**Kick-off: room disinfection robot**

Clinics and care homes ask us for a machine that disinfects a room between uses without tying up a member of staff. We will build a self-driving robot that treats rooms with ultraviolet light and sprayed disinfectant. It should also clean the air while people are present.

**Volume and cost.** 300 a year. This is a middle-priced professional machine, so cost counts, but not ahead of safety.

**Getting about**
- At most 550 mm wide, 1,450 mm tall on its way between rooms, and 90 kg.
- Turns on the spot inside a 650 mm circle.
- Drives at 0.6 m/s. Handles 5° ramps, 4 mm steps and 10 mm hollows under one wheel, on floors that may be wet.
- Stops short of a stair edge, forwards and backwards.
- Staff can wheel it away with a flat battery.

**Treatment**
- Ultraviolet sources from below 700 mm to above 1,200 mm, out of reach when not in use.
- The ultraviolet goes out, without relying on the robot's computer, when a person comes within 5 m.
- Fog leaves at 1.5 m or higher. The robot carries 1.4 litres of dilute hydrogen peroxide, and wetted parts must stand it.

**Power.** Two hours of work per charge. It charges itself at our existing dock, whose two sprung fingers stand 52 mm above the floor and 85 mm apart. The dock gives 29.4 V at up to 8 A and has an infrared beacon between the fingers.

**Safety**
- It bears a level push of a fifth of its weight, where staff take hold of it, without going over.
- A hand caught by a moving part feels no more than 150 N.

**Who makes it.** We are a small equipment builder with a general machine shop, an assembly hall and an electronics bench. Within reach are the usual subcontractors for castings, plastics, sheet metal, profiles, rubber, printing, springs, circuit boards and finishing, and the catalogue suppliers.

# The design

## What the room asks of the machine

I take 80 kg as the working mass, which is 785 N. Three cases set the sizes:

- **Ramp.** 785 × sin 5° = 68 N, or 34 N per driven wheel, on a wet floor with friction of about 0.3.
- **Push.** A fifth of the weight is 157 N, at handle height.
- **Height.** Fog must leave above 1.5 m, yet the robot may travel between rooms at no more than 1.45 m. Something has to rise.

## Choices that fix the layout

| Question | Chosen | Rejected, and why |
|---|---|---|
| Steering | Two driven wheels on the middle axis, four castors | Steered tricycle: with its axle 150 behind the middle of a 500 base it sweeps 2 × (150 + 250) = 800 mm |
| Wheel mounting | Sprung arms | Fixed wheels: in a 10 mm hollow the castors hold the tyre off the floor |
| Height | Neck that rises 445 mm | Fixed column: too tall between rooms |
| Lift drive | Tr16 × 4 screw | Belt: needs a brake to hold the neck |
| Lamp cover | Drum with a door on one side and lamps on the other | Sliding shutters: 49° of travel to the rear would cover the air filter's vents on the left |
| Fog | Eight air-atomising nozzles | Ultrasonic mist: drifts, and needs its own fan. The nozzles cost a 140 W compressor |

The base is 500 mm across, with the steel plates, battery and wheel drives at the bottom. The body is 404 mm across. It holds a drum at each front side, the neck in the middle, and the lift and filter behind.

## Keeping the tyres on a wet floor

Each wheel hangs on an arm that pivots 90 mm ahead of the axle and 32 mm above the floor. The spring is compressed by 36 mm at 1.9 N/mm, giving 68 N. Through levers of 150 and 90 mm that puts 114 N on the tyre, and the module's own weight brings it to about 150 N. The arm allows 9 mm up and 13 mm down.

Braking forwards takes 32/90 = 0.36 N off the tyre per newton. At a friction of 0.3 each wheel therefore holds 45/(1 + 0.3 × 0.36) = 41 N, against the 34 N needed.

If the robot ever stands on its two wheels, each carries 392 N. The outer 6003 bearing then sees 392 × 35/26 = 528 N, which is light for its size.

## What each drive needs and has

| Axis | Needs | Has |
|---|---|---|
| Wheel | 34 N × 0.08 m = 2.7 N m | 6 N m rated, 15 peak |
| Neck | About 103 N of weight and up to 20 N of wiper drag | 200 N rated |
| Drum | Under 0.1 N m on the ramp (1.75 kg, less than 50 mm off its axis) | 2 N m |

The neck hangs 125 mm ahead of the screw that carries it. That is 103 × 0.125 = 13 N m, and with runners 102 mm apart on two profile rails each of the four takes about 63 N.

## A neck that comes down by its own weight

The carriage only rests on the screw's nut. If a hand stops the neck on its way down, the nut runs on alone for up to 25 mm, and two switches cut the motor. The hand feels the neck's weight, not the drive. The price is that gravity alone must bring the neck down, so the wiper at the deck is only 0.8 mm thick.

A drum's door edge is 85 mm from its axis, so 2.8 N m gives 33 N there.

## Fog and liquid

Eight nozzles at 2.75 l/min take 22 l/min of air; the compressor gives 28 at 2 bar. They use 8 × 2 ml/min, about 1 l/h. The tank sits in the head, so liquid travels only a short way. Its bore of 120 mm over 125 mm of height holds 1.4 litres. Tank, manifold and cap are polypropylene, and the wetted fittings are stainless or polypropylene.

## Pieces and processes at 300 a year

| Family | Material | Process, and what it asks |
|---|---|---|
| Chassis plate, base deck, body floor | Mild steel, 10 and 4 mm | Laser cut; flat, with tapped holes instead of nuts |
| Frame plates, masts | 6061 aluminium | Laser cut or sawn; only bearing seats, dowel holes and rail seats need precise machining |
| Large covers | ABS, 3 mm | Vacuum formed; draft, round corners, routed openings |
| Panels, brow, nozzle pads | ABS | Injection moulded, as they need bosses or recesses that forming can't give |
| Doors, drum plates, neck tube | 5052 aluminium | Laser cut, rolled where round, welded |
| Swing arms | S355 steel | Laser cut, faced to 10 mm |
| Hubs, housings, handle feet | 6061 aluminium | Turned |
| Tank, manifold, cap | Polypropylene | Turned; tank and manifold are welded |

Motors, castors, rails, lift screw, lamps, ballasts, battery, compressor, filter, sensors and computer are bought.

## Power, leads and hoses

The battery holds 25.9 V × 35 Ah = 906 Wh. Compressor, seven lamps, filter, fans, computer and lights draw about 300 W; I allow 450 W with driving and losses.

The stop button drops a contactor that cuts motors, lamps and fog. Four person radars hold the lamp relay directly. The neck's lead and air hose run in a hanging energy chain. A knob at the back frees both wheel brakes by cable.

## Building it and getting back in

The order is chassis, base deck, tub, wheel modules from below, body floor, frame, lift and neck, drums, top plate, shells, head, and last the shoulder covers and battery. A wheel module drops out after four screws and its plugs. The battery slides out through a rear hatch, and the front shoulder cover comes off forwards to bare the lidar and computer.

## Check against the brief

| Target | Verdict |
|---|---|
| 550 mm wide, 650 mm circle | Met: 500 mm; 552 mm over the handle. The corner rollers still to come must stay inside both limits |
| 1,450 mm between rooms | Met: 1,279 mm stowed; 1,724 mm with the neck up |
| 90 kg | About 80 kg estimated; to be weighed |
| 0.6 m/s | Met: 72 rpm on a 160 mm tyre |
| 5° ramp, wet | Met on the slope: 41 N against 34 N per wheel. At its foot an anti-tip roller touches before the castors; to be tested |
| 10 mm hollow | Met under a driven wheel: 13 mm of droop. Under a castor an anti-tip roller may touch; to be tested |
| 4 mm step | Clearance met: anti-tip rollers stand 5 mm up. Rolling on to it takes about 1 J of the robot's 14 J. From rest in the wet, missed: two castors need about 157 N, the tyres give about 100. The robot then backs off and takes the step at a run |
| Stop before stairs, wet | To be tested. Forwards 177 of 225 mm; backwards 143 of 165 mm, before reaction time. That leaves 0.08 and 0.04 s to react, so in reverse, near stairs on its map and whenever it has lost its place, the robot keeps to 0.3 m/s, which quarters both distances and leaves 0.6 and 0.4 s |
| Ultraviolet 700 to 1,200 mm, out of reach | Met for position: lamps span 467–829 and 1,038–1,400 mm, and are shut in when stowed. Dose to be tested |
| Off at 5 m | Radars rated 6 m; to be tested through the shells |
| Fog at 1.5 m | Met: about 1.68 m |
| 1.4 litres, peroxide | Just met, filled to the foot of the cap; lasts about 1.4 h of continuous fog. The liquid hoses' material isn't set in the model yet; it must be one that stands peroxide, such as polyethylene or PTFE |
| Air cleaning | Filter and fan fitted; rate to be tested, and so is the plasma filter's ozone before it runs near people. If it gives off too much, the cassette must change |
| Two hours | 906/450 = 2.0 h, no margin; to be tested. An aged pack falls short at 450 W, so the mean draw has to be worked out, and the pack enlarged if need be |
| Dock | Met for position: contacts 52 mm up, 85 mm apart, with the beacon's receiver between them. Homing to within the 20 mm pads is to be tested |
| Push of a fifth | **Missed.** An estimated 13 to 18 %, worst over a rear castor |
| 150 N on a hand | Met as it closes: about 103 N from the neck, 33 N from a door. Met as the neck rises, with the motor held to 200 N: 200 − 88 = 112 N, to be measured. Not shown for a hand between the driving robot and a wall: at their peak the wheels could push 2 × 15/0.08 = 375 N, if the tyres grip. The moving robot's 14 J come on top. A lower torque limit in the wheel driver, and a lower speed close to walls or a deeper bumper, have to be worked out |
| Flat battery | Brake release and handle fitted; the force to push it against the gearboxes is to be tested |
| 300 a year, middle price | Processes suit the volume; not costed. Parts, moulds and labour have to be priced before release |

The push is the main weakness. Sideways, the last 25 mm of allowed radius would add only 785 × 25/966 = 20 N, but towards the corners the 650 mm circle leaves 75 mm. Anti-tip rollers must stand out there, clear of the dock and far enough to keep the centre of mass 0.2 × 966 = 193 mm inside the tipping edge, even as the robot leans on them; the bumper must go round the front ones without blocking the stair sensors. The rollers' reach has to be worked out, with a lower handle if it falls short; they will meet a ramp sooner. On the way up with an empty tank, a motor peak of 270 N would press the neck on something overhead with 270 − 88 = 182 N. The control board therefore holds the lift motor to its rated 200 N, which leaves 112 N and still lifts the 123 N needed. That force is to be measured with the screw freshly greased, when the same current pushes hardest. The brow's rim is about 5 mm thick and may show a sink mark; it must be cored out, or filled before painting.

The model that follows has neither the corner rollers nor the bumper round them. I won't release it until the push is met.

design.py (build123d, millimetres) builds the pieces and their assembly, and ends with product, the parts list, where each made piece names the folder of its shop programs. Its other words: bodies: what moves as one, the first standing still; joins: how the copies of a body hold; joints: a tree, each at 0 in the pose drawn; stops: copies that meet at the end of a range; couples: gears, screws, belts and cables; rolls: how it runs on the floor; springs: their two ends; cables: drawn only; order: each copy with the way it comes from, and how far; show: about six seconds of the product at work; along: threaded on before the wire is fixed; yearly: how many are made in a year; spec: the ratings, loads, sizes and flows of such a product; drives: what moves each axis; tools: tool points with their payload; unit: two parts of one bought reducer or screw. Part 1 of 6:

FILE: design.py
"""Self-driving disinfection robot: wheeled base, body with two revolving UV bays, lifting UV neck, fog head."""
import functools
from math import asin, atan2, cos, degrees, hypot, radians, sin, sqrt, tan

from build123d import *


# Bearings of places round the robot are in degrees from the front (-y) toward its left (+x).
WALL = 3  # formed and moulded covers
INSIDE_ROUND = WALL / 2  # where the walls of a moulding meet
SEAM, TRIM = 0.5, 0.1  # gap between covers; what trimming may leave on a formed edge
SIDES, NAMES = (1, -1), ("left", "right")

# Base covers
BASE_R = 250
TUB_Z, TUB_CORNER, TUB_DRAFT = 27, 10, 1.5
TUB_OPENING_R, TUB_EAR_R, TUB_SCREW_R, CASTOR_ROOM = 236.5, 12, 229, 54  # a castor sweeps a radius of 50
TUB_SCREW_BEARINGS = (62, 118, 242, 298)
TUB_STUD, TUB_STUD_AT, TUB_STUD_BEARING, TUB_STUD_DIP = (8, 6), (245, 29.5), 29, 50  # across, high; radius and height on the tub's lower corner
BAND_Z, BAND_TOP, WAIST_TOP = 84, 117, 155
BAND_T, WAIST_T = 5, 6
HATCH_HALF_ANGLE, HATCH_WINDOW_ANGLE, HATCH_SCREW_ANGLE, HATCH_SCREWS_Z = 32, 27, 29.5, (96, 144)  # battery hatch
BAND_END = 180 - HATCH_HALF_ANGLE - 0.2  # the band and the waist ring end at the hatch
BUMPER_Z, BUMPER_H, BUMPER_OUT, BUMPER_HALF_ANGLE, BUMPER_LEAD_BEARING = 49, 23, 10, 56, -8
SHOULDER_KNEE, SHOULDER_ROUND, SHOULDER_TOP_R, SHOULDER_TOP = (248, 208), 70, 217, 244
SLOT_Z, SLOT_END_Y, SLOT_END_DRAFT, SLOT_ROUND = 219, -20, 5, 6
SLOT_SCREW_X, SLOT_SCREW_Z = 205, 232
SHOULDER_OPENING_R, COVER_PLAY = 192, 2  # the cover parts under the shells' seam, and each half slides off level
COVER_SCREW_BEARINGS, COVER_SCREW_Z, COVER_STANDOFF = (110, 180, 250), 164, (7.1, 4)
LIDAR_Y, LIDAR_D = -196, 50

# Body shells
BODY_R, SHELL_Z, SHELL_TOP = 202, 245, 1003
SKIRT_R, SKIRT_KNEE, SKIRT_ROUND = 215, 276, 110
BULGE_Y, BULGE_Z, BULGE_R, BULGE_BLEND = -143, 222, 97, 14  # over the lidar
BAY_X, BAY_Z, BAY_TOP, BAY_CORNER = 127, 347, 936, 3.5  # openings for the doors
DOOR_FROM, DOOR_TO, DOOR_Z, DOOR_TOP, DOOR_T = 39.8, 89.2, 350, 931, 2
VENT_BEARING, VENT_D, VENT_PITCH, VENT_COLUMNS, VENT_ROWS, VENT_LEVELS = 115, 8, 12, 6, 13, (360, 790)
COOLING_SLOT, COOLING_PITCH, INLET_Z, INLET_SLOTS, OUTLET_SLOTS = 6, 11, (281, 317), 20, 8  # cooling air comes in low at the back
BODY_FAN, BODY_FAN_Y, BODY_FAN_Z, SHROUD_RIM = (92, 82.5), 182, 600, 2  # and a 92 mm fan blows it out higher up

# Grey panels
PANEL_R, PANEL_WALL, PANEL_HALF, PANEL_Z, PANEL_U = 211.5, 2.5, 111, 445, 88
PANEL_SEAM_Z, PANEL_TOP, PANEL_NOTCH_R = 752, 996, 6
BEVEL_Y, BEVEL_R, BEVEL_DEPTH = -86, 140, 168  # the rounded body that gives the panels their bevel
PANEL_SCREWS = [(s * x, z) for x, z in ((94, 666), (83, 495)) for s in SIDES]
PANEL_BOSS_D, PANEL_BOSS_FLOOR = 10, 3
PANEL_PEGS = [(s * 55, z) for z in (775, 885) for s in SIDES]
PANEL_PEG_D, PANEL_PEG_Y = 7, -188
CAMERA_Z, CAMERA_SLOT, CAMERA_BEZEL, CAMERA_BEZEL_Y = 611, (80, 16), (106, 36), -216
POWER_Z, POWER_RING_D, POWER_Y = 846, 32, -213
BUTTON_HOLE = 22.3  # IEC 60947-5-1 mounting hole

# Top deck with its brow
DECK_Z, DECK_TOP, DECK_ROUND = 1004, 1024, 8
DISH_R, DISH_STEP_R, DISH_SLOPE, DISH_Z, DECK_OPENING_R = 152, 134, 7, 1004, 85
UPSTAND_R, UPSTAND_TOP, WIPER_R, WIPER_T, WIPER_PINCH = 98, 1014, 95, 0.8, 0.2  # keeps what falls into the dish out of the body
BROW_Z, BROW_R, BROW_KNEE, BROW_ROUND, BROW_GAP = 912, 228, (202.5, 988), 5, 1.5
BROW_FOOT_X, BROW_WAIST_X, BROW_FLARE_X, BROW_CORNER, BROW_FLARE = 87, 104, 142, 16, 26
BROW_LIP_ANGLE, BROW_LIP_H, BROW_LIP_R = 28, 10, (195, 198.6)  # its lap inside the deck, with 0.2 for glue
BROW_BACK_R = BODY_R - WALL - 0.2  # its side walls end here
STOP_Z, STOP_RECESS_D, STOP_FLOOR_D, STOP_FLOOR_Y = 968, 57, 47, -202
DECK_SCREW_R, DECK_SCREW_BEARINGS = 116, (45, 135, 225, 315)
DISH_DRAIN_BEARING, DISH_DRAIN, SPILL_HOLE = 247, (10, 16, 24), (0, -15)  # thread, flange, length; its hose ends under the chassis

# Handle
HANDLE_R, HANDLE_D, HANDLE_Z, HANDLE_HALF_ANGLE = 266, 20, 966, 55
HANDLE_FOOT_BEARINGS, HANDLE_SINK, HANDLE_FOOT_D, HANDLE_SPIGOT_D, HANDLE_CONE_D = (140, 180, 220), 1.5, 24, 16, 14

# Neck
NECK_R, NECK_T, NECK_Z, NECK_TOP, STROKE = 82.5, 3, 506, 1047, 445
WINDOW_BEARINGS = (0, 120, 240)
WINDOW_HALF_ANGLE, WINDOW_Z, WINDOW_TOP, NECK_SCREW_ANGLE = 26, 577, 973, 33  # raised, the windows begin 7 above the wiper

# Head
HEAD_R, RING_Z, RING_TOP, RING_T = 188, 1167, 1191, 6
BOWL_THROAT, BOWL_THROAT_ROUND, BOWL_BELLY, BOWL_BELLY_ROUND = (83.2, 1069), 36, (187, 1145), 36
GRILLE_ROWS, GRILLE_ROW_PITCH, GRILLE_COUNT, GRILLE_D = 5, 13, 48, 4
GRILLE_FIRST = 1  # rows that lie on the throat's round
BOWL_SCREW_Z, BOWL_SCREW_BEARINGS = 1056.5, (80, 150, 210, 280)
RING_SCREW_Z, RING_SCREW_BEARINGS = 1179, (90, 180, 270)
DOME_R, DOME_APEX, DOME_ROUND = 300, 1261, 7
PAD_BEARINGS = [q + s * 19 for q in (0, 90, 180, 270) for s in (-1, 1)]
PAD_TILT, PAD_D, PAD_H, PAD_WALL, PAD_LAMP_OFFSET = 27, 62, 6, 2.5, 16
PAD_SCREW_XY, PAD_SCREW_HOLE, PAD_SCREW_PILOT = (-6, 11), 2.4, 1.7
NOZZLE_HOLE, PILOT_HOLE, PILOT_BOSS = 10.2, 6.2, 4
TANK_D, TANK_WALL, CAP_D, CAP_Z, CAP_TOP, CAP_ROUND, CAP_DISH = 128, 4, 135, 1267, 1279, 6, (54, 1)
CAP_THREAD, CAP_PLUG, CAP_RELIEF, TANK_THREAD = (TANK_D - 2 * TANK_WALL, 3), 15, (115.5, 5), 17  # M120 x 3
CAP_SEAL, SEAL_RECESS = (115, 125, 4), (125.5, 2.9)  # sponge ring, stretched over the thread; it is squeezed by 27 % when the cap meets the rim

# Chassis
CHASSIS_R, CHASSIS_Z, CHASSIS_TOP = 242.3, 70, 80
HOOP_R, HOOP_T, HOOP_TOP, COVER_FOAM, COVER_FOAM_Z = 244, 1.5, 172, (4, 10), 158  # the formed covers clear the hoop by 2.3 or more
HOOP_SEAM, COVER_FOAM_ANGLE = 90, 86
BASE_DECK_R, BASE_DECK_Z, BASE_DECK_TOP = 240, 182, 186
POST_D, BASE_POST_XY = 20, [(186, 110), (186, -110), (117, 197), (70, -215)]
SUPPORT_D, FRONT_SUPPORT_XY, REAR_SUPPORT_XY = 24, (45, -125), [(160, 25), (95, 145)]
POST_THREAD, SUPPORT_THREAD, DOCK_THREAD = 14, 20, 12
HARNESS_D, HARNESS_XY, NOSE_HOLE, DOCK_LEAD_HOLE, DRIVER_LEAD_HOLE, LEAD_HOLE_D = 36, (128, 100), (-36, -218), (0, 32), (-84, -58), 18
CASTOR_AT, CASTOR_HOLES, CASTOR_PLATE, CASTOR_TRAIL, CASTOR_WHEEL = (108, 158), 48, (60, 2.5), 25, (50, 20)
TIP_Y, TIP_GAP, TIP_WHEEL, TIP_COLLAR = 218, 5, (30, 14), 3  # a roller at the front and one at the back stand clear of the floor, and catch the robot if it is tilted
TIP_LEG_T, TIP_LEG_Y, TIP_BOSS, TIP_SCREWS_Y, TIP_SETBACK = 10, (167, 198), 9, (174, 191), 18  # the front one stands further in, as the weight lies to the rear
BATTERY, BATTERY_Y, BATTERY_Z, BATTERY_PLAY, BATTERY_GRIP = (210, 160, 67), 126, 86, 0.75, (62, 60, 20)  # finger pockets: middle, width, height
SOCKET, SOCKET_NOSE, SOCKET_Z, SOCKET_SCREW_X = (62, 16, 20), (38, 12, 12), 135, 26  # the pack slides on to it
SKID_X, SKID_W, SKID_SINK, SKID_SCREWS_Y, HATCH_PAD, HATCH_PAD_Z, HATCH_PAD_SQUEEZE = 80, 20, 1.5, (66, 126), (40, 20), 115, 1.5
CLAMP_T, CLAMP_W, CLAMP_LIP, CLAMP_SCREW = 1.5, 30, (76, 34), (118, 112)
DOCK_Z, DOCK_BEARINGS, DOCK_PAD_D, DOCK_PAD_R, DOCK_HOLE = 52, (170, 190), 20, 245.5, 22
DOCK_R, DOCK_HALF_ANGLE, DOCK_FOOT, DOCK_SCREW_XY, DOCK_SPOTFACE_R = (214, 234), 15, 38, (20, 224), 215
DOCK_SEAT_R, DOCK_SHANK_D, DOCK_FLAT, DOCK_PLAY, LUG = 232, 12, 5, 0.2, (12, 0.8, 18)  # ring lug: across, thick, reach
RECEIVER, SENSOR_WINDOW_D = (10, 26, 14, 9), 12  # thread, its length, head, its height
RELEASE_BEARING, RELEASE_Z, RELEASE, RELEASE_LEVER = 222, 136, (12, 44), (89, 44)  # knob's thread and length; lever along the motor, and its height
RELEASE_NUT_H, RELEASE_CONTACT = 6, (18, 28)  # the contact on the barrel's end: across, long
LIDAR_H, LIDAR_BASE_H, LIDAR_LUG = 56, 28, 32
BRACKET_W, BRACKET_T, BRACKET_SCREW_Y = 14, 2, 0
GLOW_R = (234.5, 242)

# Bought boxes: size, screw holes about their middle, and where they stand
LUG_PLATE_T = 2
WHEEL_DRIVER = (110, 90, 31), [(62, 30), (62, -30), (-62, 30), (-62, -30)], (0, -100)
CONTACTOR = (36, 40, 45), [(0, 26), (0, -26)], (-160, 138)
FUSE_HOLDER = (36, 40, 22), [(0, 26), (0, -26)], (160, 138)
COMPUTER = (150, 88, 28), [(81, 32), (81, -32), (-81, 32), (-81, -32)], (0, -64)
CONVERTER = (64, 58, 22), [(38, 0), (-38, 0)], (140, -70)
RAIL_CONVERTER = (140, 74, 28), [(76, 28), (76, -28), (-76, 28), (-76, -28)], (-10, 62)
AIR_VALVE = (24, 40, 45), [(0, 26), (0, -26)], (-70, 45)
TERMINAL_BLOCK = (40, 18, 16), [(26, 0), (-26, 0)], (0, 43)
SENSOR = (22, 12, 22), [(16, 0), (-16, 0)], (0, 0)
CLIFF_SENSOR = (22, 12, 28), SENSOR[1], (0, 0)
# The floor is seen at a radius of 409 through the dark band, and of 325 through the tub's back: 225 and 165 or more ahead of the castors; on a wet floor a stop from 0.6 m/s takes 177 and 143, and one from 0.3 m/s a quarter of that
CLIFF_SENSORS, REAR_SENSORS = [(228, 315), (228, 0), (228, 45)], [(226, 158), (226, 202)]  # radius, bearing
EYE_D, EYE_DIP, CLIFF_EYE_Z, REAR_EYES_Z, CLIFF_WINDOW = 6, 30, 101, (62, 54), (3, 86, 106)  # window in the hoop: half angle, foot, top
PRESENCE_SENSORS = [(184, b) for b in (320, 40, 150, 210)]  # radar, which looks through the shells and takes the robot's own speed out

# Wheel modules, sized for the left side
WHEEL_D, WHEEL_W, WHEEL_X, RIM_D, RIM_T, RIM_RIB, WEB_X = 160, 40, 190, 140, 6, (1.5, 4), (188, 204)
AXLE_Z, AXLE_D, AXLE_X, AXLE_HEAD_D, KEY = WHEEL_D / 2, 17, (139, 203.5), 22, (5, 12, 196)  # DIN 6885 key: size, length, middle
AXLE_SOCKET, AXLE_THREAD, KEY_DEPTH, HUB_KEYWAY = (24, 18), 17, 3, AXLE_D / 2 + 2.3  # socket: depth of its bore and of its keyway
CLIP_GROOVE, CLIP_LAND = (9, 1.2), 4  # DIN 6799 9
ARM_X, ARM_T, ARM_BOSS, ARM_BELLY, ARM_NECK_Z = 136, 10, 12, 36, 65
PIVOT_Y, PIVOT_Z, PIVOT_D, PIVOT_SEAT_D = -90, 32, 12, 14  # low, so that each newton of braking takes only 0.36 N off the tyre
PIVOT_BLOCK, PIVOT_FLANGE, PIVOT_SCREW, BUSH = (34, 26), (52, 10), (10, 19.5), (20, 1, 12)  # along x and y; width, thickness; off its middle; flange, its thickness, length
DOWEL, DROOP_PIN, DROOP_REACH, DROOP_HOLE = (5, 16), (8, 24), 24, 14.5  # ISO 2338
DOWEL_SLOT = 6  # the chassis takes each pivot block's rear dowel in a hole, and the front one in a slot that points to it
PIVOT_PLAY = 0.2  # along the pin; the arm's faces and the block's ends are milled
ARM_TAIL, SPRING_Y, SPRING_FOOT_Z, WELL_ROOM = 185, 60, 76, 7  # the buffer from the pivot; the spring from the axle; room round what swings in the chassis
BUFFER_D, BUFFER_H, ARM_SWING, ARM_DROOP, DROOP_ROOM = 15, 10, 6, 8, 4
SPRING_D, SPRING_WIRE, SPRING_COILS, SPRING_FREE, SEAT_T, SEAT_H = 36, 2.8, 9, 136, 3, 7  # 1.9 N/mm: 150 N on the tyre, and 80 N at the bottom of a dip
GEARBOX_D, MOTOR_D, GEARMOTOR_L, GEARBOX_PCD, MOTOR_SHAFT_D, MOTOR_KEY = 64, 60, 114, 54, 10, (3, 6.4)
HOUSING_X, HOUSING_FLANGE, HOUSING_D, ARM_BORE = (140, 186), (68, 8), 44, 40
WHEEL_BEARING, WHEEL_BEARING_X = (17, 35, 10), (150, 176)  # 6003

# Body frame
FLOOR_R, FLOOR_Z, FLOOR_TOP = 206, 250, 254
PLATE_R, PLATE_T, MID_Z, TOP_Z = 198.9, 10, 326, 961
MID_TOP, TOP_TOP = MID_Z + PLATE_T, TOP_Z + PLATE_T
FLOOR_POST_XY, RISER_XY = [(172, 60), (45, 178), (55, -175)], (50, -125)
UPRIGHT_X, UPRIGHT_W, UPRIGHT_Y = 87.5, 25, (-165, -145)
MAST_X, MAST_Y, MAST_W, MAST_SCREW, MAST_SHOULDER = 55, 118, 30, 7, 2  # middle, rail seat, section, end screws and dowels off the middle, the rail's reference edge
LUG_T, LUG_X, LUG_Y, LUG_SCREW = 8, 183, (-55, 34), (189, 20)
REAR_SCREWS = [(b, z + PLATE_T / 2) for z in (MID_Z, TOP_Z) for b in (130, 160, 200, 230)]
TRAY_HALF, TRAY_Z, TRAY_T, TRAY_SCREWS_Z = 94, (560, 830), 2, (570, 820)
BOARD, BOARD_T, BOARD_CORNER, BOARD_Z, BOARD_HOLES, BOARD_STANDOFF = (140, 150), 1.6, 3, 745, (130, 140), 8
PLUGS = {  # on the board, from its middle
    "supply": (-54, -60), "right bay": (-41, -61), "valve": (-32, -61), "release": (-21, -61), "compressor": (13, -63.5), "lift": (42, -61), "left bay": (56, -61),
    "bumper": (-62, -47), "body fan": (-52, -47), "floor light": (-42, -47), "computer": (-24, -47), "coil": (-11, -47), "logic": (15, -47), "lift low": (28, -47), "filter": (40, -47), "fan": (51, -47), "air sensor": (62, -47),
    "right lamps": (-52, 63), "neck": (-28, 63), "stop": (-2, 63), "power": (17, 63), "lift high": (36, 63), "left lamps": (52, 63),
    "right open": (-56, 50), "right shut": (-42, 50), "presence": (-26, 50), "left open": (42, 50), "left shut": (56, 50),
}
EDGE_PLUGS, EDGE_PLUG_H, SUPPLY_PEG = ("supply", "compressor"), 7, (6.4, 3)  # their mouths face down at the board's lower edge; the Mega-Fit socket's peg: below its middle, hole
PUMP_FUSE, FUSE_WINDOW = (-3, -61), (56, 48)  # the compressor's blade fuse is changed behind the lower panel
CAMERA, CAMERA_HOLES, CAMERA_POST, WINDOW_T = (25, 25, 90), 45, 40, 2  # 2 x M3, 45 apart: the depth camera's rear face
DUCT_W, DUCT_T, DUCT_R, DUCT_TAB, DUCT_SCREW = 83.4, 1.5, (106, 188), (50, 26), (15, 123)
FILTER, FILTER_Z, FILTER_HOLES, FAN_T, FAN_HOLES = (80, 200), 520, (64, 75), 25, 71.5  # 80 mm fan
AIR_SENSOR, AIR_SENSOR_Z, DUCT_LEAD_Z = (44, 16, 50), 430, (485, 775)
SEAL_T, SEAL_SQUEEZE, SEAL_ANGLES = 10, 3.5, (11, 14)
COMPRESSOR, COMPRESSOR_Y, COMPRESSOR_FEET, MOUNT_H = (76, 130, 100), -25, (30, 57), 15

# Lift
RAIL_W, RAIL_H, RAIL_L, RAIL_PITCH, RAIL_SEAT = 15, 12.5, 620, 60, 7  # 15 mm profile rail, M4 at 60
RUNNER, RUNNER_HOLES, RUNNER_Z = (34, 24, 57), 26, (375, 477)  # width, height over the mast, length
CARRIAGE_T, CARRIAGE_HALF, CARRIAGE_Z = 10, 74, MID_TOP + BUFFER_H
CARRIAGE_Y = MAST_Y - RUNNER[1] - CARRIAGE_T
LIFT_BUFFER_XY, LIFT_SENSOR_XY, LIFT_SENSOR_L, BAY_SENSOR_L, SENSOR_GAP, SENSOR_PITCH = (60, 87), (40, 89), 30, 45, 2, 1
TARGET_H, FLAG_H = 2.75, 5  # steel screw heads that the switches sense
GUSSET_X, GUSSET_Z, GUSSET_NOSE, GUSSET_SCREWS_Z, GUSSET_SCREWS_Y = 25, 400, -35, (412, 478), (-22, 55)
GUSSET_GLANDS, HOSE_RISER, HOSE_HOLE_D = [(12, 478), (-11, 478)], (-120, 125), 14
CHAIN, CHAIN_R, CHAIN_X, CHAIN_Z, CHAIN_END_H = (12, 26), 38, -84, 400, 25  # energy chain: section, bend, its moving end
CHAIN_PORT, CHAIN_SCREWS_X, CHAIN_SCREWS_Z = (20, 12), (18, 28), (33, 45)
SCREW_Y, SCREW_D, SCREW_LEAD, JOURNAL_D = 125, 16, 4, 10  # Tr16 x 4
NUT_Z, NUT_D, NUT_L, NUT_FLANGE, NUT_PCD = 440, 28, 44, (48, 12), 38
NUT_BRACKET, NUT_SCREW_X = (54, 58, 20), 14
NUT_FLOAT, NUT_PIN_D, PINCH_LEAD = 25, 6, (6, 496)  # how far the nut can leave the carriage; the holes for the switches' leads
PINCH_SWITCH, PINCH_R, PINCH_GAP, PLUNGER_D = (6, 30, 0.75), 20.5, 1, 3  # two plunger switches, which the nut's flange presses in by 2
THRUST_Z, THRUST_BLOCK, THRUST_BEARING, THRUST_SCREWS, THRUST_CAP_T = 376, (72, 44, 21), (10, 30, 9), (28, 14), 4  # 7200
THRUST_TOP, THRUST_SHOULDER_D = THRUST_Z + THRUST_BLOCK[2], 25
TOP_BEARING, END_FLOAT = (10, 26, 8), 1  # 6000; shafts slide in the top plate's bearings
LIFT_MOTOR, LIFT_MOTOR_PCD, LIFT_PILOT_D, LIFT_SHAFT_D, COUPLING_Z = (42, 110), 35, 25, 8, (341, 369)
COUPLING_D, COUPLING_SCREWS_Z, SHAFT_FLAT = 25, (347, 363), 3.5

# Bays and lamps
DRUM_R, DRUM_PLATE_T, DRUM_LOBE, DRUM_HALF = 175, 5, 52, 79
DRUM_BEARING_AT, DOOR_HALF_ANGLE = (DOOR_FROM + DOOR_TO) / 2, (DOOR_TO - DOOR_FROM) / 2
DRUM_BEARING = (12, 28, 8)  # 6001
DRUM_TUBE_D, DRUM_TUBE_WALL, DRUM_TUBE_XY = 20, 3, (53, -5.5)  # between the door and the reflector, clear of the flag's hole
STUB_FLANGE, STUB_PCD, STUB_PILOT, STUB_D, BAY_SHAFT_D, SET_SCREW_Z = (42, 4), 32, (12, 5), 16, 8, 341.5
BAY_MOTOR_HOLES, FLAG_X, STRIKER_X, BAY_STOP = [(14, -13), (-14, -13), (14, 27), (-14, 27)], 38, 26.5, (8, 28)
MIRROR_T, BAY_MIRROR_Y, BAY_MIRROR_FLAT, BAY_MIRROR_WING, BAY_TAB, BAY_TAB_SCREW = 1, 7, 52, (77, 13), (34, 31), (9, 24)
BAY_LAMP_X, BAY_LAMP_Z, BAY_BALLAST_Z = 30, 648, 700
LAMP_D, LAMP_L, LAMP_PLAY, LAMP_LIFT, HOLDER, HOLDER_HOLES, LAMP_PINS = 26, 362.5, 1.5, 25, (26, 14), 16, 12.7  # T8 14 W on G13 holders
BALLAST, BALLAST_HOLES = (30, 20, 150), 130
NECK_DISC_T, NECK_PLAY, NECK_BORE, NECK_LAND_ANGLE, NECK_RELIEF, NECK_LEAD_IN = 8, 0.4, 34, 5, 2, 1  # the tube meets the discs only on a land at each screw
NECK_DISC_R = NECK_R - NECK_T - NECK_PLAY
NECK_MIRROR_R, NECK_MIRROR_FLAT, NECK_MIRROR_WING, NECK_TAB, NECK_TAB_SCREW, NECK_LAMP_Z = 38, 20, (35, 31), (26, 21), 13, 774
NECK_CAP_Z = WINDOW_TOP + 1
TIE_T, TIE_W, TIE_SPAN, TIE_SCREW, TIE_LEVELS = 2, 12, (6, 23), 16, (651, 867)  # span and screw: along the reflector's wing

# Head
HEAD_PLATE_Z, HEAD_PLATE_TOP, HEAD_PLATE_WEB, HEAD_POCKET_R, HEAD_POST_R = 1042, 1062, 6, 57, 71
HEAD_SEAT_R, HEAD_SPIGOT_R, DRIP_R, DRIP_Z, HEAD_GLAND_XY = 79.3, 78.5, 85, (1049, 1050.7), (0, 47)
NECK_SEAL_T = 3  # sponge, squeezed to 2 between the drip flange and the tube's end
MANIFOLD_D, MANIFOLD_SCREW_R, WELL_D, PORT_D, AIR_PORT_Z, LIQUID_PORT_Z, PORT_FLAT_R, PORT_FLAT_TOP = 70, 27, 9, 2.5, 1090, 1102, 33.5, 1108.5
TANK_FLOOR_Z, TANK_Z, TANK_SPIGOT, FLOAT_R, INLET_THREAD, PORT_THREAD, CAP_VENT_D = 1111, 1121, 6, 48, 22, 11.5, 1.5
STRAINER, TANK_DRAIN_BEARING, DRAIN_ELBOW = (24, 28, 8), 225, (10, 16, 280)  # across, high, stud; the elbow's drop, reach and heading
DRAIN_VALVE, DRAIN_VALVE_AT = (12, 20, 8), (210, 28)  # thread, length inside and outside; bearing, and how far up the bowl's slope
SPEAKER_R, SPEAKER_D, SPEAKER_HOLES = 57, 36, 46
NOZZLE_BARB_Y, NOZZLE_ORIFICE, NOZZLE_THROAT = 2.5, 0.35, 0.8  # the orifice passes 2.75 l/min of air at 2 bar
SPIDER_R, SPIDER_T, SPIDER_BEARINGS, SPIDER_HUB_R, SPIDER_RIM_R, SPIDER_TAB_W, LED_RING_R = 181, 2, (45, 135, 225, 315), 82, 160, 12, (164, 174)


# ---------------------------------------------------------------- helpers
UP, DOWN, FRONT, BACK, LEFT, RIGHT = (0, 0, 1), (0, 0, -1), (0, -1, 0), (0, 1, 0), (1, 0, 0), (-1, 0, 0)
PITCH = {3: 0.5, 4: 0.7, 5: 0.8, 6: 1, 8: 1.25, 10: 1.5, 16: 1.5}
CLEAR = {3: 3.4, 4: 4.5, 5: 5.5, 6: 6.6, 8: 9}
SUNK_HEAD = {3: 6.72, 4: 8.96, 6: 13.44}  # ISO 10642
CLINCH = {3: (4.2, 6.3, 1.5), 4: (5.4, 7.9, 2)}  # self-clinching nuts: hole, body, height
LEAD_IN, PRESS, JOURNAL_PRESS = 0.5, 0.02, 0.008  # bearing seats: chamfer, interference in the bore (N7) and on the shaft (k5)
JOURNAL_SLIDE = 0.012  # play of a journal that slides in its bearing (g6)
SEAT_SLIDE = 0.015  # play of a bearing that slides into its seat (H7)
ON_FLOOR = (Align.CENTER, Align.CENTER, Align.MIN)
HANGING = (Align.CENTER, Align.CENTER, Align.MAX)


def around(r, bearing):
    return r * sin(radians(bearing)), -r * cos(radians(bearing))


def outward(bearing):
    return (*around(1, bearing), 0)


def spot(x, y, z, way=UP):
    """A place on a face whose outward normal is way: holes go in from it, and a screw's head bears on it."""
    return Location(Plane((x, y, z), z_dir=way))


def spots(points, z, way=UP):
    return [spot(x, y, z, way) for x, y in points]


def radial(r, bearing, z):
    return spot(*around(r, bearing), z, outward(bearing))


def corners(dx, dy, x=0, y=0):
    return [(x + a * dx, y + b * dy) for a in SIDES for b in SIDES]


def both(points):
    return [(s * x, y) for x, y in points for s in SIDES]


def moved(place, points):
    return [tuple((place * Pos(x, y)).position)[:2] for x, y in points]


def outline(*points, plane=Plane.XY):
    """A closed sketch through (x, y) corners; a third size rounds that corner, or chamfers it if negative."""
    with BuildSketch(plane) as sketch:
        Polygon(*[p[:2] for p in points], align=None)
        for x, y, size in (p for p in points if len(p) > 2):
            corner = sketch.vertices().sort_by_distance((x, y, 0))[0]
            fillet(corner, size) if size > 0 else chamfer(corner, -size)
    return sketch.sketch


def profile(*points):
    """A half section (radius, z), to revolve about Z."""
    return outline(*points, plane=Plane.XZ)


def mirrored(points):
    """The corners of one half of an outline, followed by those of its mirror image."""
    return [*points, *[(-p[0], *p[1:]) for p in reversed(points)]]


def block(x, y, z, mode=Mode.ADD):
    """A box from spans along x, y and z."""
    with Locations((min(x), min(y), min(z))):
        Box(abs(x[1] - x[0]), abs(y[1] - y[0]), abs(z[1] - z[0]), align=Align.MIN, mode=mode)


def rod(d, z0, z1, at=(0, 0), mode=Mode.ADD):
    with Locations((*at, z0)):
        Cylinder(d / 2, z1 - z0, align=ON_FLOOR, mode=mode)


def drill(places, d, depth):
    with Locations(*places):
        Cylinder(d / 2, depth, align=HANGING, mode=Mode.SUBTRACT)


def pierce(places, d, reach):
    """Holes through a curved wall, reach deep to either side of each place."""
    with Locations(*places):
        Cylinder(d / 2, 2 * reach, mode=Mode.SUBTRACT)


def tap(places, size, depth):
    """Blind metric threads, with the tapping drill three pitches deeper."""
    drill(places, size, depth)
    drill(places, size - PITCH[size], depth + 3 * PITCH[size])


def pilot(places, d, depth):
    """Blind holes for tapping screws, with the drill's point."""
    drill(places, d, depth)
    with Locations(*[p * Pos(0, 0, -depth) for p in places]):
        Cone(0, d / 2, 0.3 * d, align=HANGING, mode=Mode.SUBTRACT)


def bore_seats(places, d, depth, fit=-PRESS):
    """Bored seats with a chamfer that leads the bearing in."""
    drill(places, d + fit, depth)
    with Locations(*places):
        Cone((d + fit) / 2, d / 2 + LEAD_IN, LEAD_IN, align=HANGING, mode=Mode.SUBTRACT)


def countersink(places, size, reach):
    """Clearance holes for ISO 10642 screws."""
    pierce(places, CLEAR[size], reach)
    with Locations(*[p * Pos(0, 0, 2) for p in places]):
        Cone(1, SUNK_HEAD[size] / 2 + 2, SUNK_HEAD[size] / 2 + 1, align=HANGING, mode=Mode.SUBTRACT)


def spun(half, inset=0):
    """The solid of revolution of a cover's outer half section, or the room inside its wall."""
    with BuildPart() as body:
        with BuildSketch(Plane.XZ):
            add(outline(*mirrored(half)))
            if inset:
                offset(amount=-inset)
            split(bisect_by=Plane.YZ)
        revolve(axis=Axis.Z)
    return body.part


def sector(r0, r1, start, end):
    """A sketch of part of a ring, between two bearings."""
    with BuildSketch() as sketch:
        with BuildLine():
            for r in (r0, r1):
                ThreePointArc(around(r, start), around(r, (start + end) / 2), around(r, end))
            for bearing in (start, end):
                Line(around(r0, bearing), around(r1, bearing))
        make_face()
    return sketch.sketch


def rolled(r, t, z0, z1, seam, gap=0.2):
    """A strip rolled to a hoop of outer radius r, with its ends gap apart at the bearing seam."""
    half_gap = degrees(gap / r) / 2
    with BuildPart() as hoop:
        extrude(Pos(0, 0, z0) * sector(r - t, r, seam + half_gap, seam + 360 - half_gap), z1 - z0, UP)
    return hoop.part


def folded(path, t, plane=Plane.XY):
    """The section of a sheet t thick, bent to an inner radius of t, along the corners of its middle line."""
    points, faces = [Vector(p) for p in path], {1: [], -1: []}
    normals = [Vector(UP).cross(b - a).normalized() for a, b in zip(points, points[1:])]
    for point, u, v in zip(points, normals[:1] + normals, normals + normals[-1:]):
        turn = u.cross(v).Z
        for side, face in faces.items():
            x, y, _ = point + (u + v) * (side * t / 2 / (1 + u.dot(v)))
            face.append((x, y, t if side * turn > 0 else 2 * t) if turn else (x, y))
    return outline(*faces[-1], *reversed(faces[1]), plane=plane)


# ---------------------------------------------------------------- hole patterns that several pieces share
TUB_SCREWS = [around(TUB_SCREW_R, b) for b in TUB_SCREW_BEARINGS]
DECK_SCREWS = [around(DECK_SCREW_R, b) for b in DECK_SCREW_BEARINGS]
CASTORS = corners(*CASTOR_AT)
SKID_SCREWS = both([(SKID_X, y) for y in SKID_SCREWS_Y])
CASTOR_SCREWS = [p for x, y in CASTORS for p in corners(CASTOR_HOLES / 2, CASTOR_HOLES / 2, x, y)]
BASE_POSTS, FLOOR_POSTS, FRONT_SUPPORTS = both(BASE_POST_XY), both(FLOOR_POST_XY), both([FRONT_SUPPORT_XY])
SUPPORTS = FRONT_SUPPORTS + both(REAR_SUPPORT_XY)
ARM_MIDDLE_X, PIVOT_BLOCK_X = ARM_X + ARM_T / 2, ARM_X - BUSH[1] - PIVOT_BLOCK[0] / 2
ARM_BUFFERS, PIVOTS = both([(ARM_MIDDLE_X, PIVOT_Y + ARM_TAIL)]), both([(PIVOT_BLOCK_X, PIVOT_Y)])
PIVOT_SCREWS = [p for pivot in PIVOTS for p in corners(*PIVOT_SCREW, *pivot)]
PIVOT_DOWELS = [(x, y + k * PIVOT_SCREW[1]) for x, y in PIVOTS for k in SIDES]
REAR_DOWELS, FRONT_DOWELS = PIVOT_DOWELS[::2], PIVOT_DOWELS[1::2]
SPRINGS = both([(ARM_MIDDLE_X, SPRING_Y)])
SPRING_Z = SPRING_FOOT_Z + SEAT_T, BASE_DECK_Z - SEAT_T
GEARBOX_SCREWS = [around(GEARBOX_PCD / 2, b) for b in range(45, 360, 90)]
LIDAR_SCREWS = both([(LIDAR_LUG, LIDAR_Y)])
TIP_ENDS, TIP_LEG_X, TIP_Z = [Pos(0, TIP_SETBACK) * Rot(0, 0, 180), Location()], TIP_WHEEL[1] / 2 + TIP_COLLAR + TIP_LEG_T / 2, TIP_GAP + TIP_WHEEL[0] / 2
TIP_SCREWS = [p for end in TIP_ENDS for p in moved(end, [(TIP_LEG_X, y) for y in TIP_SCREWS_Y])]
DISH_DRAIN_XY, TANK_DRAIN_XY = around(DECK_SCREW_R, DISH_DRAIN_BEARING), around(FLOAT_R, TANK_DRAIN_BEARING)
BRACKET_SCREWS = both([(SLOT_SCREW_X, BRACKET_SCREW_Y)])
COMPRESSOR_MOUNTS = corners(*COMPRESSOR_FEET, 0, COMPRESSOR_Y)
UPRIGHTS, MASTS = both([(UPRIGHT_X, sum(UPRIGHT_Y) / 2)]), both([(MAST_X, MAST_Y - MAST_SHOULDER + MAST_W / 2)])
FRAME_SCREWS = UPRIGHTS + [(x + k * MAST_SCREW, y + k * MAST_SCREW) for x, y in MASTS for k in SIDES]
MAST_DOWELS = [(x + k * MAST_SCREW, y - k * MAST_SCREW) for x, y in MASTS for k in SIDES]
RAIL_HOLES_Z = [(MID_TOP + TOP_Z) / 2 + k * RAIL_PITCH for k in range(-5, 6)]
RUNNER_SCREWS = [p for s in SIDES for z in RUNNER_Z for p in corners(RUNNER_HOLES / 2, RUNNER_HOLES / 2, s * MAST_X, z)]
GUSSET_SCREWS, FOOT_SCREWS = both([(GUSSET_X, z) for z in GUSSET_SCREWS_Z]), both([(GUSSET_X, y) for y in GUSSET_SCREWS_Y])
NUT_BRACKET_SCREWS = both([(NUT_SCREW_X, NUT_Z + NUT_BRACKET[2] / 2)])
NUT_SCREWS = [around(NUT_PCD / 2, b) for b in (0, 120, 240)]
PINCH_SWITCHES = both([around(PINCH_R, 60)])
CHAIN_Y = CARRIAGE_Y + CARRIAGE_T / 2
CHAIN_FIXED_XY = CHAIN_X - 2 * CHAIN_R, CHAIN_Y
CHAIN_FIXED_SCREWS = [(CHAIN_FIXED_XY[0] + x, CHAIN_Y) for x in CHAIN_SCREWS_X]
PAD_SCREWS = [(PAD_SCREW_XY[0], s * PAD_SCREW_XY[1]) for s in SIDES]
LIFT_MOTOR_SCREWS = [around(LIFT_MOTOR_PCD / 2, b) for b in range(45, 360, 90)]
STUB_SCREWS = [around(STUB_PCD / 2, b) for b in (0, 120, 240)]
DRUMS = [Rot(0, 0, s * DRUM_BEARING_AT) * Pos(0, -DRUM_R) for s in SIDES]
DRUM_AXES = [around(DRUM_R, s * DRUM_BEARING_AT) for s in SIDES]
BAY_MOTOR_SCREWS = [p for drum in DRUMS for p in moved(drum, BAY_MOTOR_HOLES)]
BAY_SENSORS = [p for drum in DRUMS for p in moved(drum, both([(FLAG_X, 0)]))]
STRIKE = 2 * asin((BAY_STOP[0] + 8.5) / 4 / STRIKER_X)  # between a stop and the M5 head that meets it
BAY_STOPS = [p for s, drum in zip(SIDES, DRUMS) for p in moved(drum, both([(s * STRIKER_X * cos(STRIKE), -STRIKER_X * sin(STRIKE))]))]
DUCT = Rot(0, 0, VENT_BEARING)
DUCT_SCREWS = moved(DUCT, both([(DUCT_SCREW[0], -DUCT_SCREW[1])]))
NECK_TAB_SCREWS = [around(NECK_MIRROR_R + NECK_TAB_SCREW, b) for b in WINDOW_BEARINGS]
HEAD_POSTS = [around(HEAD_POST_R, b + 60) for b in WINDOW_BEARINGS]
SPIDER_POSTS = [around(HEAD_POST_R, b) for b in SPIDER_BEARINGS]
MANIFOLD_SCREWS = [around(MANIFOLD_SCREW_R, b) for b in range(0, 360, 90)]
SPEAKER_SCREWS = both([(SPEAKER_HOLES / 2, -SPEAKER_R)])
BOARD_SCREWS = corners(BOARD_HOLES[0] / 2, BOARD_HOLES[1] / 2, 0, BOARD_Z)
CAMERA_SCREWS = [(0, CAMERA_Z + s * CAMERA_HOLES / 2) for s in SIDES]
TRAY_SCREWS = both([(UPRIGHT_X, z) for z in TRAY_SCREWS_Z])


def screws_of(unit):
    _, holes, (x, y) = unit
    return [(x + dx, y + dy) for dx, dy in holes]


def sensor_places(sensors, z):
    return [Rot(0, 0, bearing) * Pos(0, -r, z) for r, bearing in sensors]


def sensor_screws(sensors):
    return [p for place in sensor_places(sensors, 0) for p in moved(place, SENSOR[1])]


def upright_spots(points, y, way):
    """Places on a face that looks to the front or back, from (x, z) points."""
    return [spot(x, y, z, way) for x, z in points]


def hatch_screw_places(r):
    return [radial(r, 180 + s * HATCH_SCREW_ANGLE, z) for s in SIDES for z in HATCH_SCREWS_Z]


def across(side, x, y=0, z=AXLE_Z, way=1):
    """On an axis across the robot, pointing outward (or inward) on that side; its x is up."""
    return Location(Plane((side * x, y, z), x_dir=UP, z_dir=(side * way, 0, 0)))


# ---------------------------------------------------------------- base covers
def tub_body(inset=0, past=20):
    lean = tan(radians(TUB_DRAFT))
    return spun([(BASE_R - lean * (BAND_Z - TUB_Z), TUB_Z, TUB_CORNER), (BASE_R + lean * past, BAND_Z + past)], inset)


def tub_opening():
    with BuildSketch() as opening:
        Circle(TUB_OPENING_R)
        with Locations(*CASTORS):
            Circle(CASTOR_ROOM)
        with Locations(*TUB_SCREWS):
            Circle(TUB_EAR_R, mode=Mode.SUBTRACT)
        fillet([v for v in opening.vertices() if abs(v.Y) > 1], 6)
    return opening.sketch


def rear_window_places():
    """Where the level beam and the dipped beam of each rear sensor pass the tub."""
    level, dipped = REAR_EYES_Z
    return [radial(BASE_R, b, z) for r, b in REAR_SENSORS for z in (level, dipped - (BASE_R - WALL - r - SENSOR[0][1] / 2) * tan(radians(EYE_DIP)))]


def make_base_tub():
    with BuildPart() as tub:
        add(tub_body())
        add(tub_body(WALL), mode=Mode.SUBTRACT)
        split(bisect_by=Plane.XY.offset(BAND_Z), keep=Keep.BOTTOM)
        extrude(tub_opening(), TUB_Z + TUB_CORNER, UP, mode=Mode.SUBTRACT)
        pierce(spots(TUB_SCREWS, TUB_Z), CLEAR[5], 2 * WALL)
        pierce([radial(BASE_R, BUMPER_LEAD_BEARING, BUMPER_Z + BUMPER_H / 2)], 6.5, 2 * WALL)  # bumper lead
        pierce([radial(BASE_R, b, DOCK_Z) for b in DOCK_BEARINGS], DOCK_HOLE, 2 * WALL)  # charging contacts
        pierce([radial(BASE_R, 180, DOCK_Z), *rear_window_places()], SENSOR_WINDOW_D, 2 * WALL)  # dock receiver and rear sensors
    return tub.part


def make_dark_band():
    """Black acrylic that lets infrared through: the cliff sensors look out behind it."""
    with BuildPart() as band:
        extrude(Pos(0, 0, BAND_Z + SEAM) * sector(HOOP_R, HOOP_R + BAND_T, -BAND_END, BAND_END), BAND_TOP - BAND_Z - SEAM, UP)
    return band.part


def make_waist_ring():
    with BuildPart() as ring:
        extrude(Pos(0, 0, BAND_TOP) * sector(HOOP_R, HOOP_R + WAIST_T, -BAND_END, BAND_END), WAIST_TOP - BAND_TOP, UP)
        pierce([radial(HOOP_R, RELEASE_BEARING, RELEASE_Z)], RELEASE[0] + 0.5, 2 * WAIST_T)  # brake release
    return ring.part


def make_battery_hatch():
    with BuildPart() as hatch:
        extrude(Pos(0, 0, BAND_Z + SEAM) * sector(HOOP_R, HOOP_R + WAIST_T, 180 - HATCH_HALF_ANGLE, 180 + HATCH_HALF_ANGLE), WAIST_TOP - BAND_Z - SEAM, UP)
        pierce(hatch_screw_places(HOOP_R), CLEAR[4], 2 * WAIST_T)
    return hatch.part


def shoulder_body(inset=0, past=20):
    """The base's upper cover, with the step that is the floor of the lidar slot."""
    half = [(BASE_R + 0.034 * past, WAIST_TOP - past), (*SHOULDER_KNEE, SHOULDER_ROUND), (SHOULDER_TOP_R, SHOULDER_TOP, 2 * WALL)]
    lean = tan(radians(SLOT_END_DRAFT))
    step = [(-BASE_R - 20, SLOT_Z - inset), (SLOT_END_Y + inset, SLOT_Z - inset, WALL + inset), (SLOT_END_Y + inset + 40 * lean, SLOT_Z - inset + 40), (-BASE_R - 20, SLOT_Z + 40)]
    with BuildPart() as body:
        add(spun(half, inset))
        extrude(outline(*step, plane=Plane.YZ), BASE_R + 20, both=True, mode=Mode.SUBTRACT)
        cut = [e for e in body.edges() if e.center().Z > SLOT_Z - inset - 1 and e.bounding_box().max.Y < SLOT_END_Y + 2 * WALL]
        fillet([e for e in cut if e.geom_type != GeomType.LINE or e.center().Z > SHOULDER_TOP - inset - 1], SLOT_ROUND - inset - 1)
    return body.part


def shoulder_opening():
    """Open to the back, so that the front half slides off past the lidar and the supports; it also lets air to the computer."""
    (x, y), lidar, support = FRONT_SUPPORT_XY, LIDAR_D / 2 + COVER_PLAY, SUPPORT_D / 2 + COVER_PLAY
    with BuildSketch() as opening:
        add(outline(*mirrored([(lidar, LIDAR_Y), (lidar, y - support, 6), (x + support, y - support, support), (x + support, support)])))
        with Locations((0, LIDAR_Y)):
            Circle(lidar)
    return opening.sketch


def slot_screw_places():
    lean = radians(SLOT_END_DRAFT)
    return [spot(s * SLOT_SCREW_X, SLOT_END_Y + (SLOT_SCREW_Z - SLOT_Z) * tan(lean), SLOT_SCREW_Z, (0, -cos(lean), sin(lean))) for s in SIDES]


def cover_screw_places(r):
    return [radial(r, b, COVER_SCREW_Z) for b in COVER_SCREW_BEARINGS]


def shoulder_half(side):
    with BuildPart() as cover:
        add(shoulder_body())
        add(shoulder_body(WALL), mode=Mode.SUBTRACT)
        block((-2 * BASE_R, 2 * BASE_R), (side * SEAM, side * 2 * BASE_R), (WAIST_TOP + SEAM, SHELL_Z), Mode.INTERSECT)
    return cover.part


def make_shoulder_cover():
    """The front half. With its two screws out it comes off forward, and the lidar, the computer and its converter lie open."""
    with BuildPart() as cover:
        add(shoulder_half(-1))
        extrude(Pos(0, 0, SLOT_Z - 10) * shoulder_opening(), 50, UP, mode=Mode.SUBTRACT)
        pierce(slot_screw_places(), CLEAR[4], 2 * WALL)
    return cover.part


def make_rear_cover():
    """It comes off backward, and leaves the rail converter open."""
    with BuildPart() as cover:
        add(shoulder_half(1))
        rod(2 * SHOULDER_OPENING_R, SLOT_Z, SHELL_Z, mode=Mode.SUBTRACT)
        pierce(cover_screw_places(BASE_R), CLEAR[4], 2 * WALL)
    return cover.part

def tub_stud_place(side):
    return Rot(0, 0, side * TUB_STUD_BEARING) * Pos(0, -TUB_STUD_AT[0], TUB_STUD_AT[1]) * Rot(90 + TUB_STUD_DIP, 0, 0)


def make_tub_stud():
    """A soft stud stuck on the tub's lower corner; it takes the scrapes at sills."""
    r, height = TUB_STUD[0] / 2, TUB_STUD[1]
    with BuildPart() as pip:
        revolve(profile((0, -WALL), (r, -WALL), (r, height, r - 1), (0, height)), Axis.Z)
        add(tub_stud_place(1).inverse() * tub_body(), mode=Mode.SUBTRACT)
    return pip.part


def make_bumper_strip():
    foot = BASE_R - tan(radians(TUB_DRAFT)) * (BAND_Z - BUMPER_Z)
    head = foot + tan(radians(TUB_DRAFT)) * BUMPER_H
    with BuildPart() as strip:
        section = profile((foot, BUMPER_Z), (foot + BUMPER_OUT, BUMPER_Z + 1, 7), (head + BUMPER_OUT, BUMPER_Z + BUMPER_H - 1, 7), (head, BUMPER_Z + BUMPER_H))
        revolve(Rot(0, 0, -90 - BUMPER_HALF_ANGLE) * section, Axis.Z, 2 * BUMPER_HALF_ANGLE)
    return strip.part


# ---------------------------------------------------------------- body shells
@functools.cache
def shell_body(inset=0, bulge=False, past=20):
    """The column with its flared skirt; it runs on past both ends of the shells."""
    flare = (SKIRT_R - BODY_R) / (SKIRT_KNEE - SHELL_Z)
    with BuildPart() as body:
        add(Rot(0, 0, 90) * spun([(SKIRT_R + flare * past, SHELL_Z - past), (BODY_R, SKIRT_KNEE, SKIRT_ROUND), (BODY_R, SHELL_TOP + past)], inset))
        if bulge:
            with Locations(Pos(0, BULGE_Y, BULGE_Z) * Rot(0, 0, 90)):
                Sphere(BULGE_R - inset)
            split(bisect_by=Plane.XY.offset(SHELL_Z - past + WALL + 1))
            seam = [e for e in body.edges() if e.geom_type == GeomType.BSPLINE and e.center().Y < BULGE_Y]
            fillet(seam, BULGE_BLEND + inset)
    return body.part


def brow_outline(grow=0):
    """The brow seen from the front, up into the deck's rim."""
    half = [(BROW_FOOT_X + grow, BROW_Z - grow, BROW_CORNER + grow), (BROW_WAIST_X + grow, DECK_Z - 5 - grow, BROW_FLARE - grow), (BROW_FLARE_X + grow, DECK_Z + 3 - grow), (BROW_FLARE_X + grow, DECK_Z + 8)]
    return outline(*mirrored(half), plane=Plane.XZ)


def front_shell_windows():
    """What is routed out of the front shell behind the panels, seen from the front."""
    with BuildSketch(Plane.XZ) as windows:
        with Locations((0, CAMERA_Z)):
            RectangleRounded(CAMERA[0] + 14, CAMERA[2] + 24, 6)
        with Locations((PUMP_FUSE[0], BOARD_Z + PUMP_FUSE[1])):
            RectangleRounded(*FUSE_WINDOW, 6)
        with Locations((0, POWER_Z)):
            Circle(POWER_RING_D / 2 + 4)
        with Locations(*PANEL_SCREWS):
            Circle(PANEL_BOSS_D / 2 + 1)
    return windows.sketch


def bay_opening(side):
    return outline((side * BAY_X, BAY_Z, BAY_CORNER), (side * BASE_R, BAY_Z), (side * BASE_R, BAY_TOP), (side * BAY_X, BAY_TOP, BAY_CORNER), plane=Plane.XZ)  # round corners


def make_front_shell():
    with BuildPart() as shell:
        add(shell_body(0, True))
        add(shell_body(WALL, True), mode=Mode.SUBTRACT)
        block((-BASE_R, BASE_R), (-BASE_R, -SEAM), (SHELL_Z, SHELL_TOP), Mode.INTERSECT)
        for s in SIDES:
            extrude(bay_opening(s), BASE_R, both=True, mode=Mode.SUBTRACT)
        extrude(brow_outline(BROW_GAP), BASE_R, FRONT, mode=Mode.SUBTRACT)
        extrude(front_shell_windows(), BASE_R, FRONT, mode=Mode.SUBTRACT)
        pierce(peg_screw_places(), CLEAR[3], 2 * WALL)
    return shell.part


def vent_places():
    step = degrees(VENT_PITCH / BODY_R)
    return [radial(BODY_R, VENT_BEARING + step * (c - (VENT_COLUMNS - 1) / 2), z + VENT_PITCH * r) for z in VENT_LEVELS for c in range(VENT_COLUMNS) for r in range(VENT_ROWS)]


def cooling_slots():
    """Upright slots as x, foot and top: the inlet, 49 cm2 between the floor and the mid plate, and the round outlet of 32 cm2 behind the body fan."""
    row = lambda count: [COOLING_PITCH * (k - (count - 1) / 2) for k in range(count)]
    half = lambda x: int(sqrt(((BODY_FAN[0] - COOLING_SLOT) / 2 - SHROUD_RIM) ** 2 - x ** 2))
    return [(x, *INLET_Z) for x in row(INLET_SLOTS)] + [(x, BODY_FAN_Z - half(x), BODY_FAN_Z + half(x)) for x in row(OUTLET_SLOTS)]


def make_rear_shell():
    with BuildPart() as shell:
        add(shell_body())
        add(shell_body(WALL), mode=Mode.SUBTRACT)
        block((-BASE_R, BASE_R), (SEAM, BASE_R), (SHELL_Z, SHELL_TOP), Mode.INTERSECT)
        with BuildSketch(Plane.XZ):
            for x, foot, top in cooling_slots():
                with Locations((x, (foot + top) / 2)):
                    SlotCenterToCenter(top - foot, COOLING_SLOT, rotation=90)
        extrude(amount=-BASE_R, mode=Mode.SUBTRACT)
        pierce(vent_places(), VENT_D, 2 * WALL)
        pierce([radial(BODY_R, b, z) for b, z in REAR_SCREWS], CLEAR[4], 2 * WALL)
        pierce([radial(BODY_R, b, HANDLE_Z) for b in HANDLE_FOOT_BEARINGS], HANDLE_SPIGOT_D + 1, 2 * WALL)
    return shell.part


def make_door():
    """Built about its drum's axis, facing the front."""
    with BuildPart() as door:
        extrude(Pos(0, DRUM_R, DOOR_Z) * sector(BODY_R - DOOR_T, BODY_R, -DOOR_HALF_ANGLE, DOOR_HALF_ANGLE), DOOR_TOP - DOOR_Z, UP)
    return door.part


# ---------------------------------------------------------------- grey panels
@functools.cache
def panel_body(inset=0):
    """The raised face with its bevel down the sides and round the foot."""
    knee = PANEL_Z + PANEL_U
    with BuildPart() as body:
        with BuildSketch(Plane.YZ.shift_origin((0, BEVEL_Y, knee))):
            Ellipse(BEVEL_R - inset, BEVEL_DEPTH - inset)
            Rectangle(2 * (BEVEL_R - inset), DECK_TOP - knee, align=(Align.CENTER, Align.MIN))
            split(bisect_by=Plane.YZ)
        revolve(axis=Axis((0, BEVEL_Y, 0), UP))
        rod(2 * (PANEL_R - inset), SHELL_Z, DECK_TOP + 1, mode=Mode.INTERSECT)
    return body.part


def panel_outline(z0, z1):
    with BuildSketch(Plane.XZ) as shape:
        with Locations((0, PANEL_Z + PANEL_U)):
            Ellipse(PANEL_HALF, PANEL_U)
            Rectangle(2 * PANEL_HALF, PANEL_TOP - PANEL_Z - PANEL_U, align=(Align.CENTER, Align.MIN))
        with Locations((0, z0)):
            Rectangle(2 * BODY_R, z1 - z0, align=(Align.CENTER, Align.MIN), mode=Mode.INTERSECT)
        with Locations(*both([(PANEL_HALF, PANEL_SEAM_Z)])):
            Circle(PANEL_NOTCH_R, mode=Mode.SUBTRACT)
    return shape.sketch


def panel_skin(z0, z1):
    with BuildPart() as skin:
        extrude(panel_outline(z0, z1), BASE_R, FRONT)
        add(panel_body(), mode=Mode.INTERSECT)
        add(panel_body(PANEL_WALL), mode=Mode.SUBTRACT)
        rod(2 * BODY_R, SHELL_Z, DECK_TOP, mode=Mode.SUBTRACT)
    return skin.part


def panel_bosses(points, d, y):
    """Drafted bosses from inside the panel's wall back to y."""
    with BuildPart() as bosses:
        with Locations(*[spot(x, y, z, FRONT) for x, z in points]):
            Cone(d / 2, d / 2 + 0.7, 45, align=ON_FLOOR)
        add(panel_body(PANEL_WALL / 2), mode=Mode.INTERSECT)
    return bosses.part


def front_plane(y, z):
    return Plane((0, y, z), x_dir=UP, z_dir=FRONT)


def make_lower_panel():
    with BuildPart() as panel:
        add(panel_skin(PANEL_Z - 1, PANEL_SEAM_Z - SEAM / 2))
        add(panel_bosses(PANEL_SCREWS, PANEL_BOSS_D, UPRIGHT_Y[0]))
        with Locations(*[spot(x, UPRIGHT_Y[0] - PANEL_BOSS_FLOOR, z, FRONT) for x, z in PANEL_SCREWS]):
            Cone(3, 3.5, 40, align=ON_FLOOR, mode=Mode.SUBTRACT)
            Cylinder(CLEAR[3] / 2, 2 * PANEL_BOSS_FLOOR, mode=Mode.SUBTRACT)
        with BuildSketch(front_plane(1.5 - PANEL_R, CAMERA_Z)):
            SlotOverall(*CAMERA_BEZEL)
        extrude(amount=-CAMERA_BEZEL_Y - PANEL_R + 1.5, taper=45)
        fillet(panel.edges(Select.NEW), INSIDE_ROUND)
        with BuildSketch(front_plane(WALL - PANEL_R + 0.5, CAMERA_Z)):
            SlotOverall(CAMERA_BEZEL[0] - 4, CAMERA_BEZEL[1] - 4)
        extrude(amount=-CAMERA_BEZEL_Y - PANEL_R + WALL + 0.5 - PANEL_WALL, taper=40, mode=Mode.SUBTRACT)
        fillet(panel.edges(Select.LAST), INSIDE_ROUND)
        with BuildSketch(front_plane(CAMERA_BEZEL_Y, CAMERA_Z)):
            SlotOverall(*CAMERA_SLOT)
        extrude(amount=-WALL, mode=Mode.SUBTRACT)
    return panel.part


def make_upper_panel():
    with BuildPart() as panel:
        add(panel_skin(PANEL_SEAM_Z + SEAM / 2, PANEL_TOP + 1))
        extrude(brow_outline(BROW_GAP), BASE_R, FRONT, mode=Mode.SUBTRACT)
        add(panel_bosses(PANEL_PEGS, PANEL_PEG_D, PANEL_PEG_Y))
        rod(2 * BODY_R, SHELL_Z, DECK_TOP, mode=Mode.SUBTRACT)
        drill([spot(x, PANEL_PEG_Y, z, BACK) for x, z in PANEL_PEGS], 2.3, 13.5)
        with Locations(spot(0, POWER_Y, POWER_Z, FRONT)):
            Cone(POWER_RING_D / 2 + 2, POWER_RING_D / 2 - 1.5, 3.5, align=HANGING)
        drill([spot(0, POWER_Y, POWER_Z, FRONT)], BUTTON_HOLE, 2 * WALL)
        with Locations(spot(0, POWER_Y + WALL, POWER_Z, FRONT)):
            Cone(POWER_RING_D / 2 - 1, POWER_RING_D / 2 - 1.5, WALL, align=HANGING, mode=Mode.SUBTRACT)
    return panel.part


def peg_screw_places():
    return [spot(x, -sqrt((BODY_R - WALL) ** 2 - (abs(x) + 2.8) ** 2), z, BACK) for x, z in PANEL_PEGS]


def make_camera_window():
    with BuildPart() as window:
        with BuildSketch():
            SlotOverall(CAMERA_SLOT[0] + 5, CAMERA_SLOT[1] + 5)
        extrude(amount=WINDOW_T)
    return window.part


# ---------------------------------------------------------------- top deck
@functools.cache
def deck_body(inset=0):
    """The lid as a solid of revolution: the upstand and the stepped dish round the neck, the rim, and the flare that the brow is cut from."""
    step = (DECK_TOP + DISH_Z) / 2
    dish = [(DISH_R, DECK_TOP, 6), (DISH_R - DISH_SLOPE, step, 4), (DISH_STEP_R, step, 6), (DISH_STEP_R - DISH_SLOPE, DISH_Z, 4), (UPSTAND_R + DISH_SLOPE, DISH_Z, 4), (UPSTAND_R, UPSTAND_TOP, 5)]
    with BuildPart() as body:
        add(Rot(0, 0, 90) * spun([(BROW_R, BROW_Z - 15), (*BROW_KNEE, 120), (BODY_R - 1, DECK_TOP, DECK_ROUND), *dish], inset))
    return body.part


def tapered(shape, back, front):
    """Lofts a front view from the grown outline at y = -100 to the one at y = -240."""
    with BuildPart() as body:
        loft([Pos(0, -100, 0) * shape(back), Pos(0, -240, 0) * shape(front)], ruled=True)
    return body.part


def brow_room(inset):
    """The hollow behind the brow."""
    def shape(grow):
        return outline(*mirrored([(BROW_FOOT_X + grow, BROW_Z - grow, BROW_CORNER + grow), (BROW_WAIST_X + 2 + grow, DECK_Z + 6)]), plane=Plane.XZ)
    return tapered(shape, 2 - inset, -1 - inset)


def stop_recess(grow=0):
    with BuildPart() as recess:
        with Locations(spot(0, STOP_FLOOR_Y + grow, STOP_Z, FRONT)):
            Cone(STOP_FLOOR_D / 2 + grow * 0.7, STOP_FLOOR_D / 2 + grow + STOP_RECESS_D - STOP_FLOOR_D, 26 + grow, align=ON_FLOOR)
        fillet(recess.edges().sort_by(Axis.Y)[-1], INSIDE_ROUND + grow)
    return recess.part
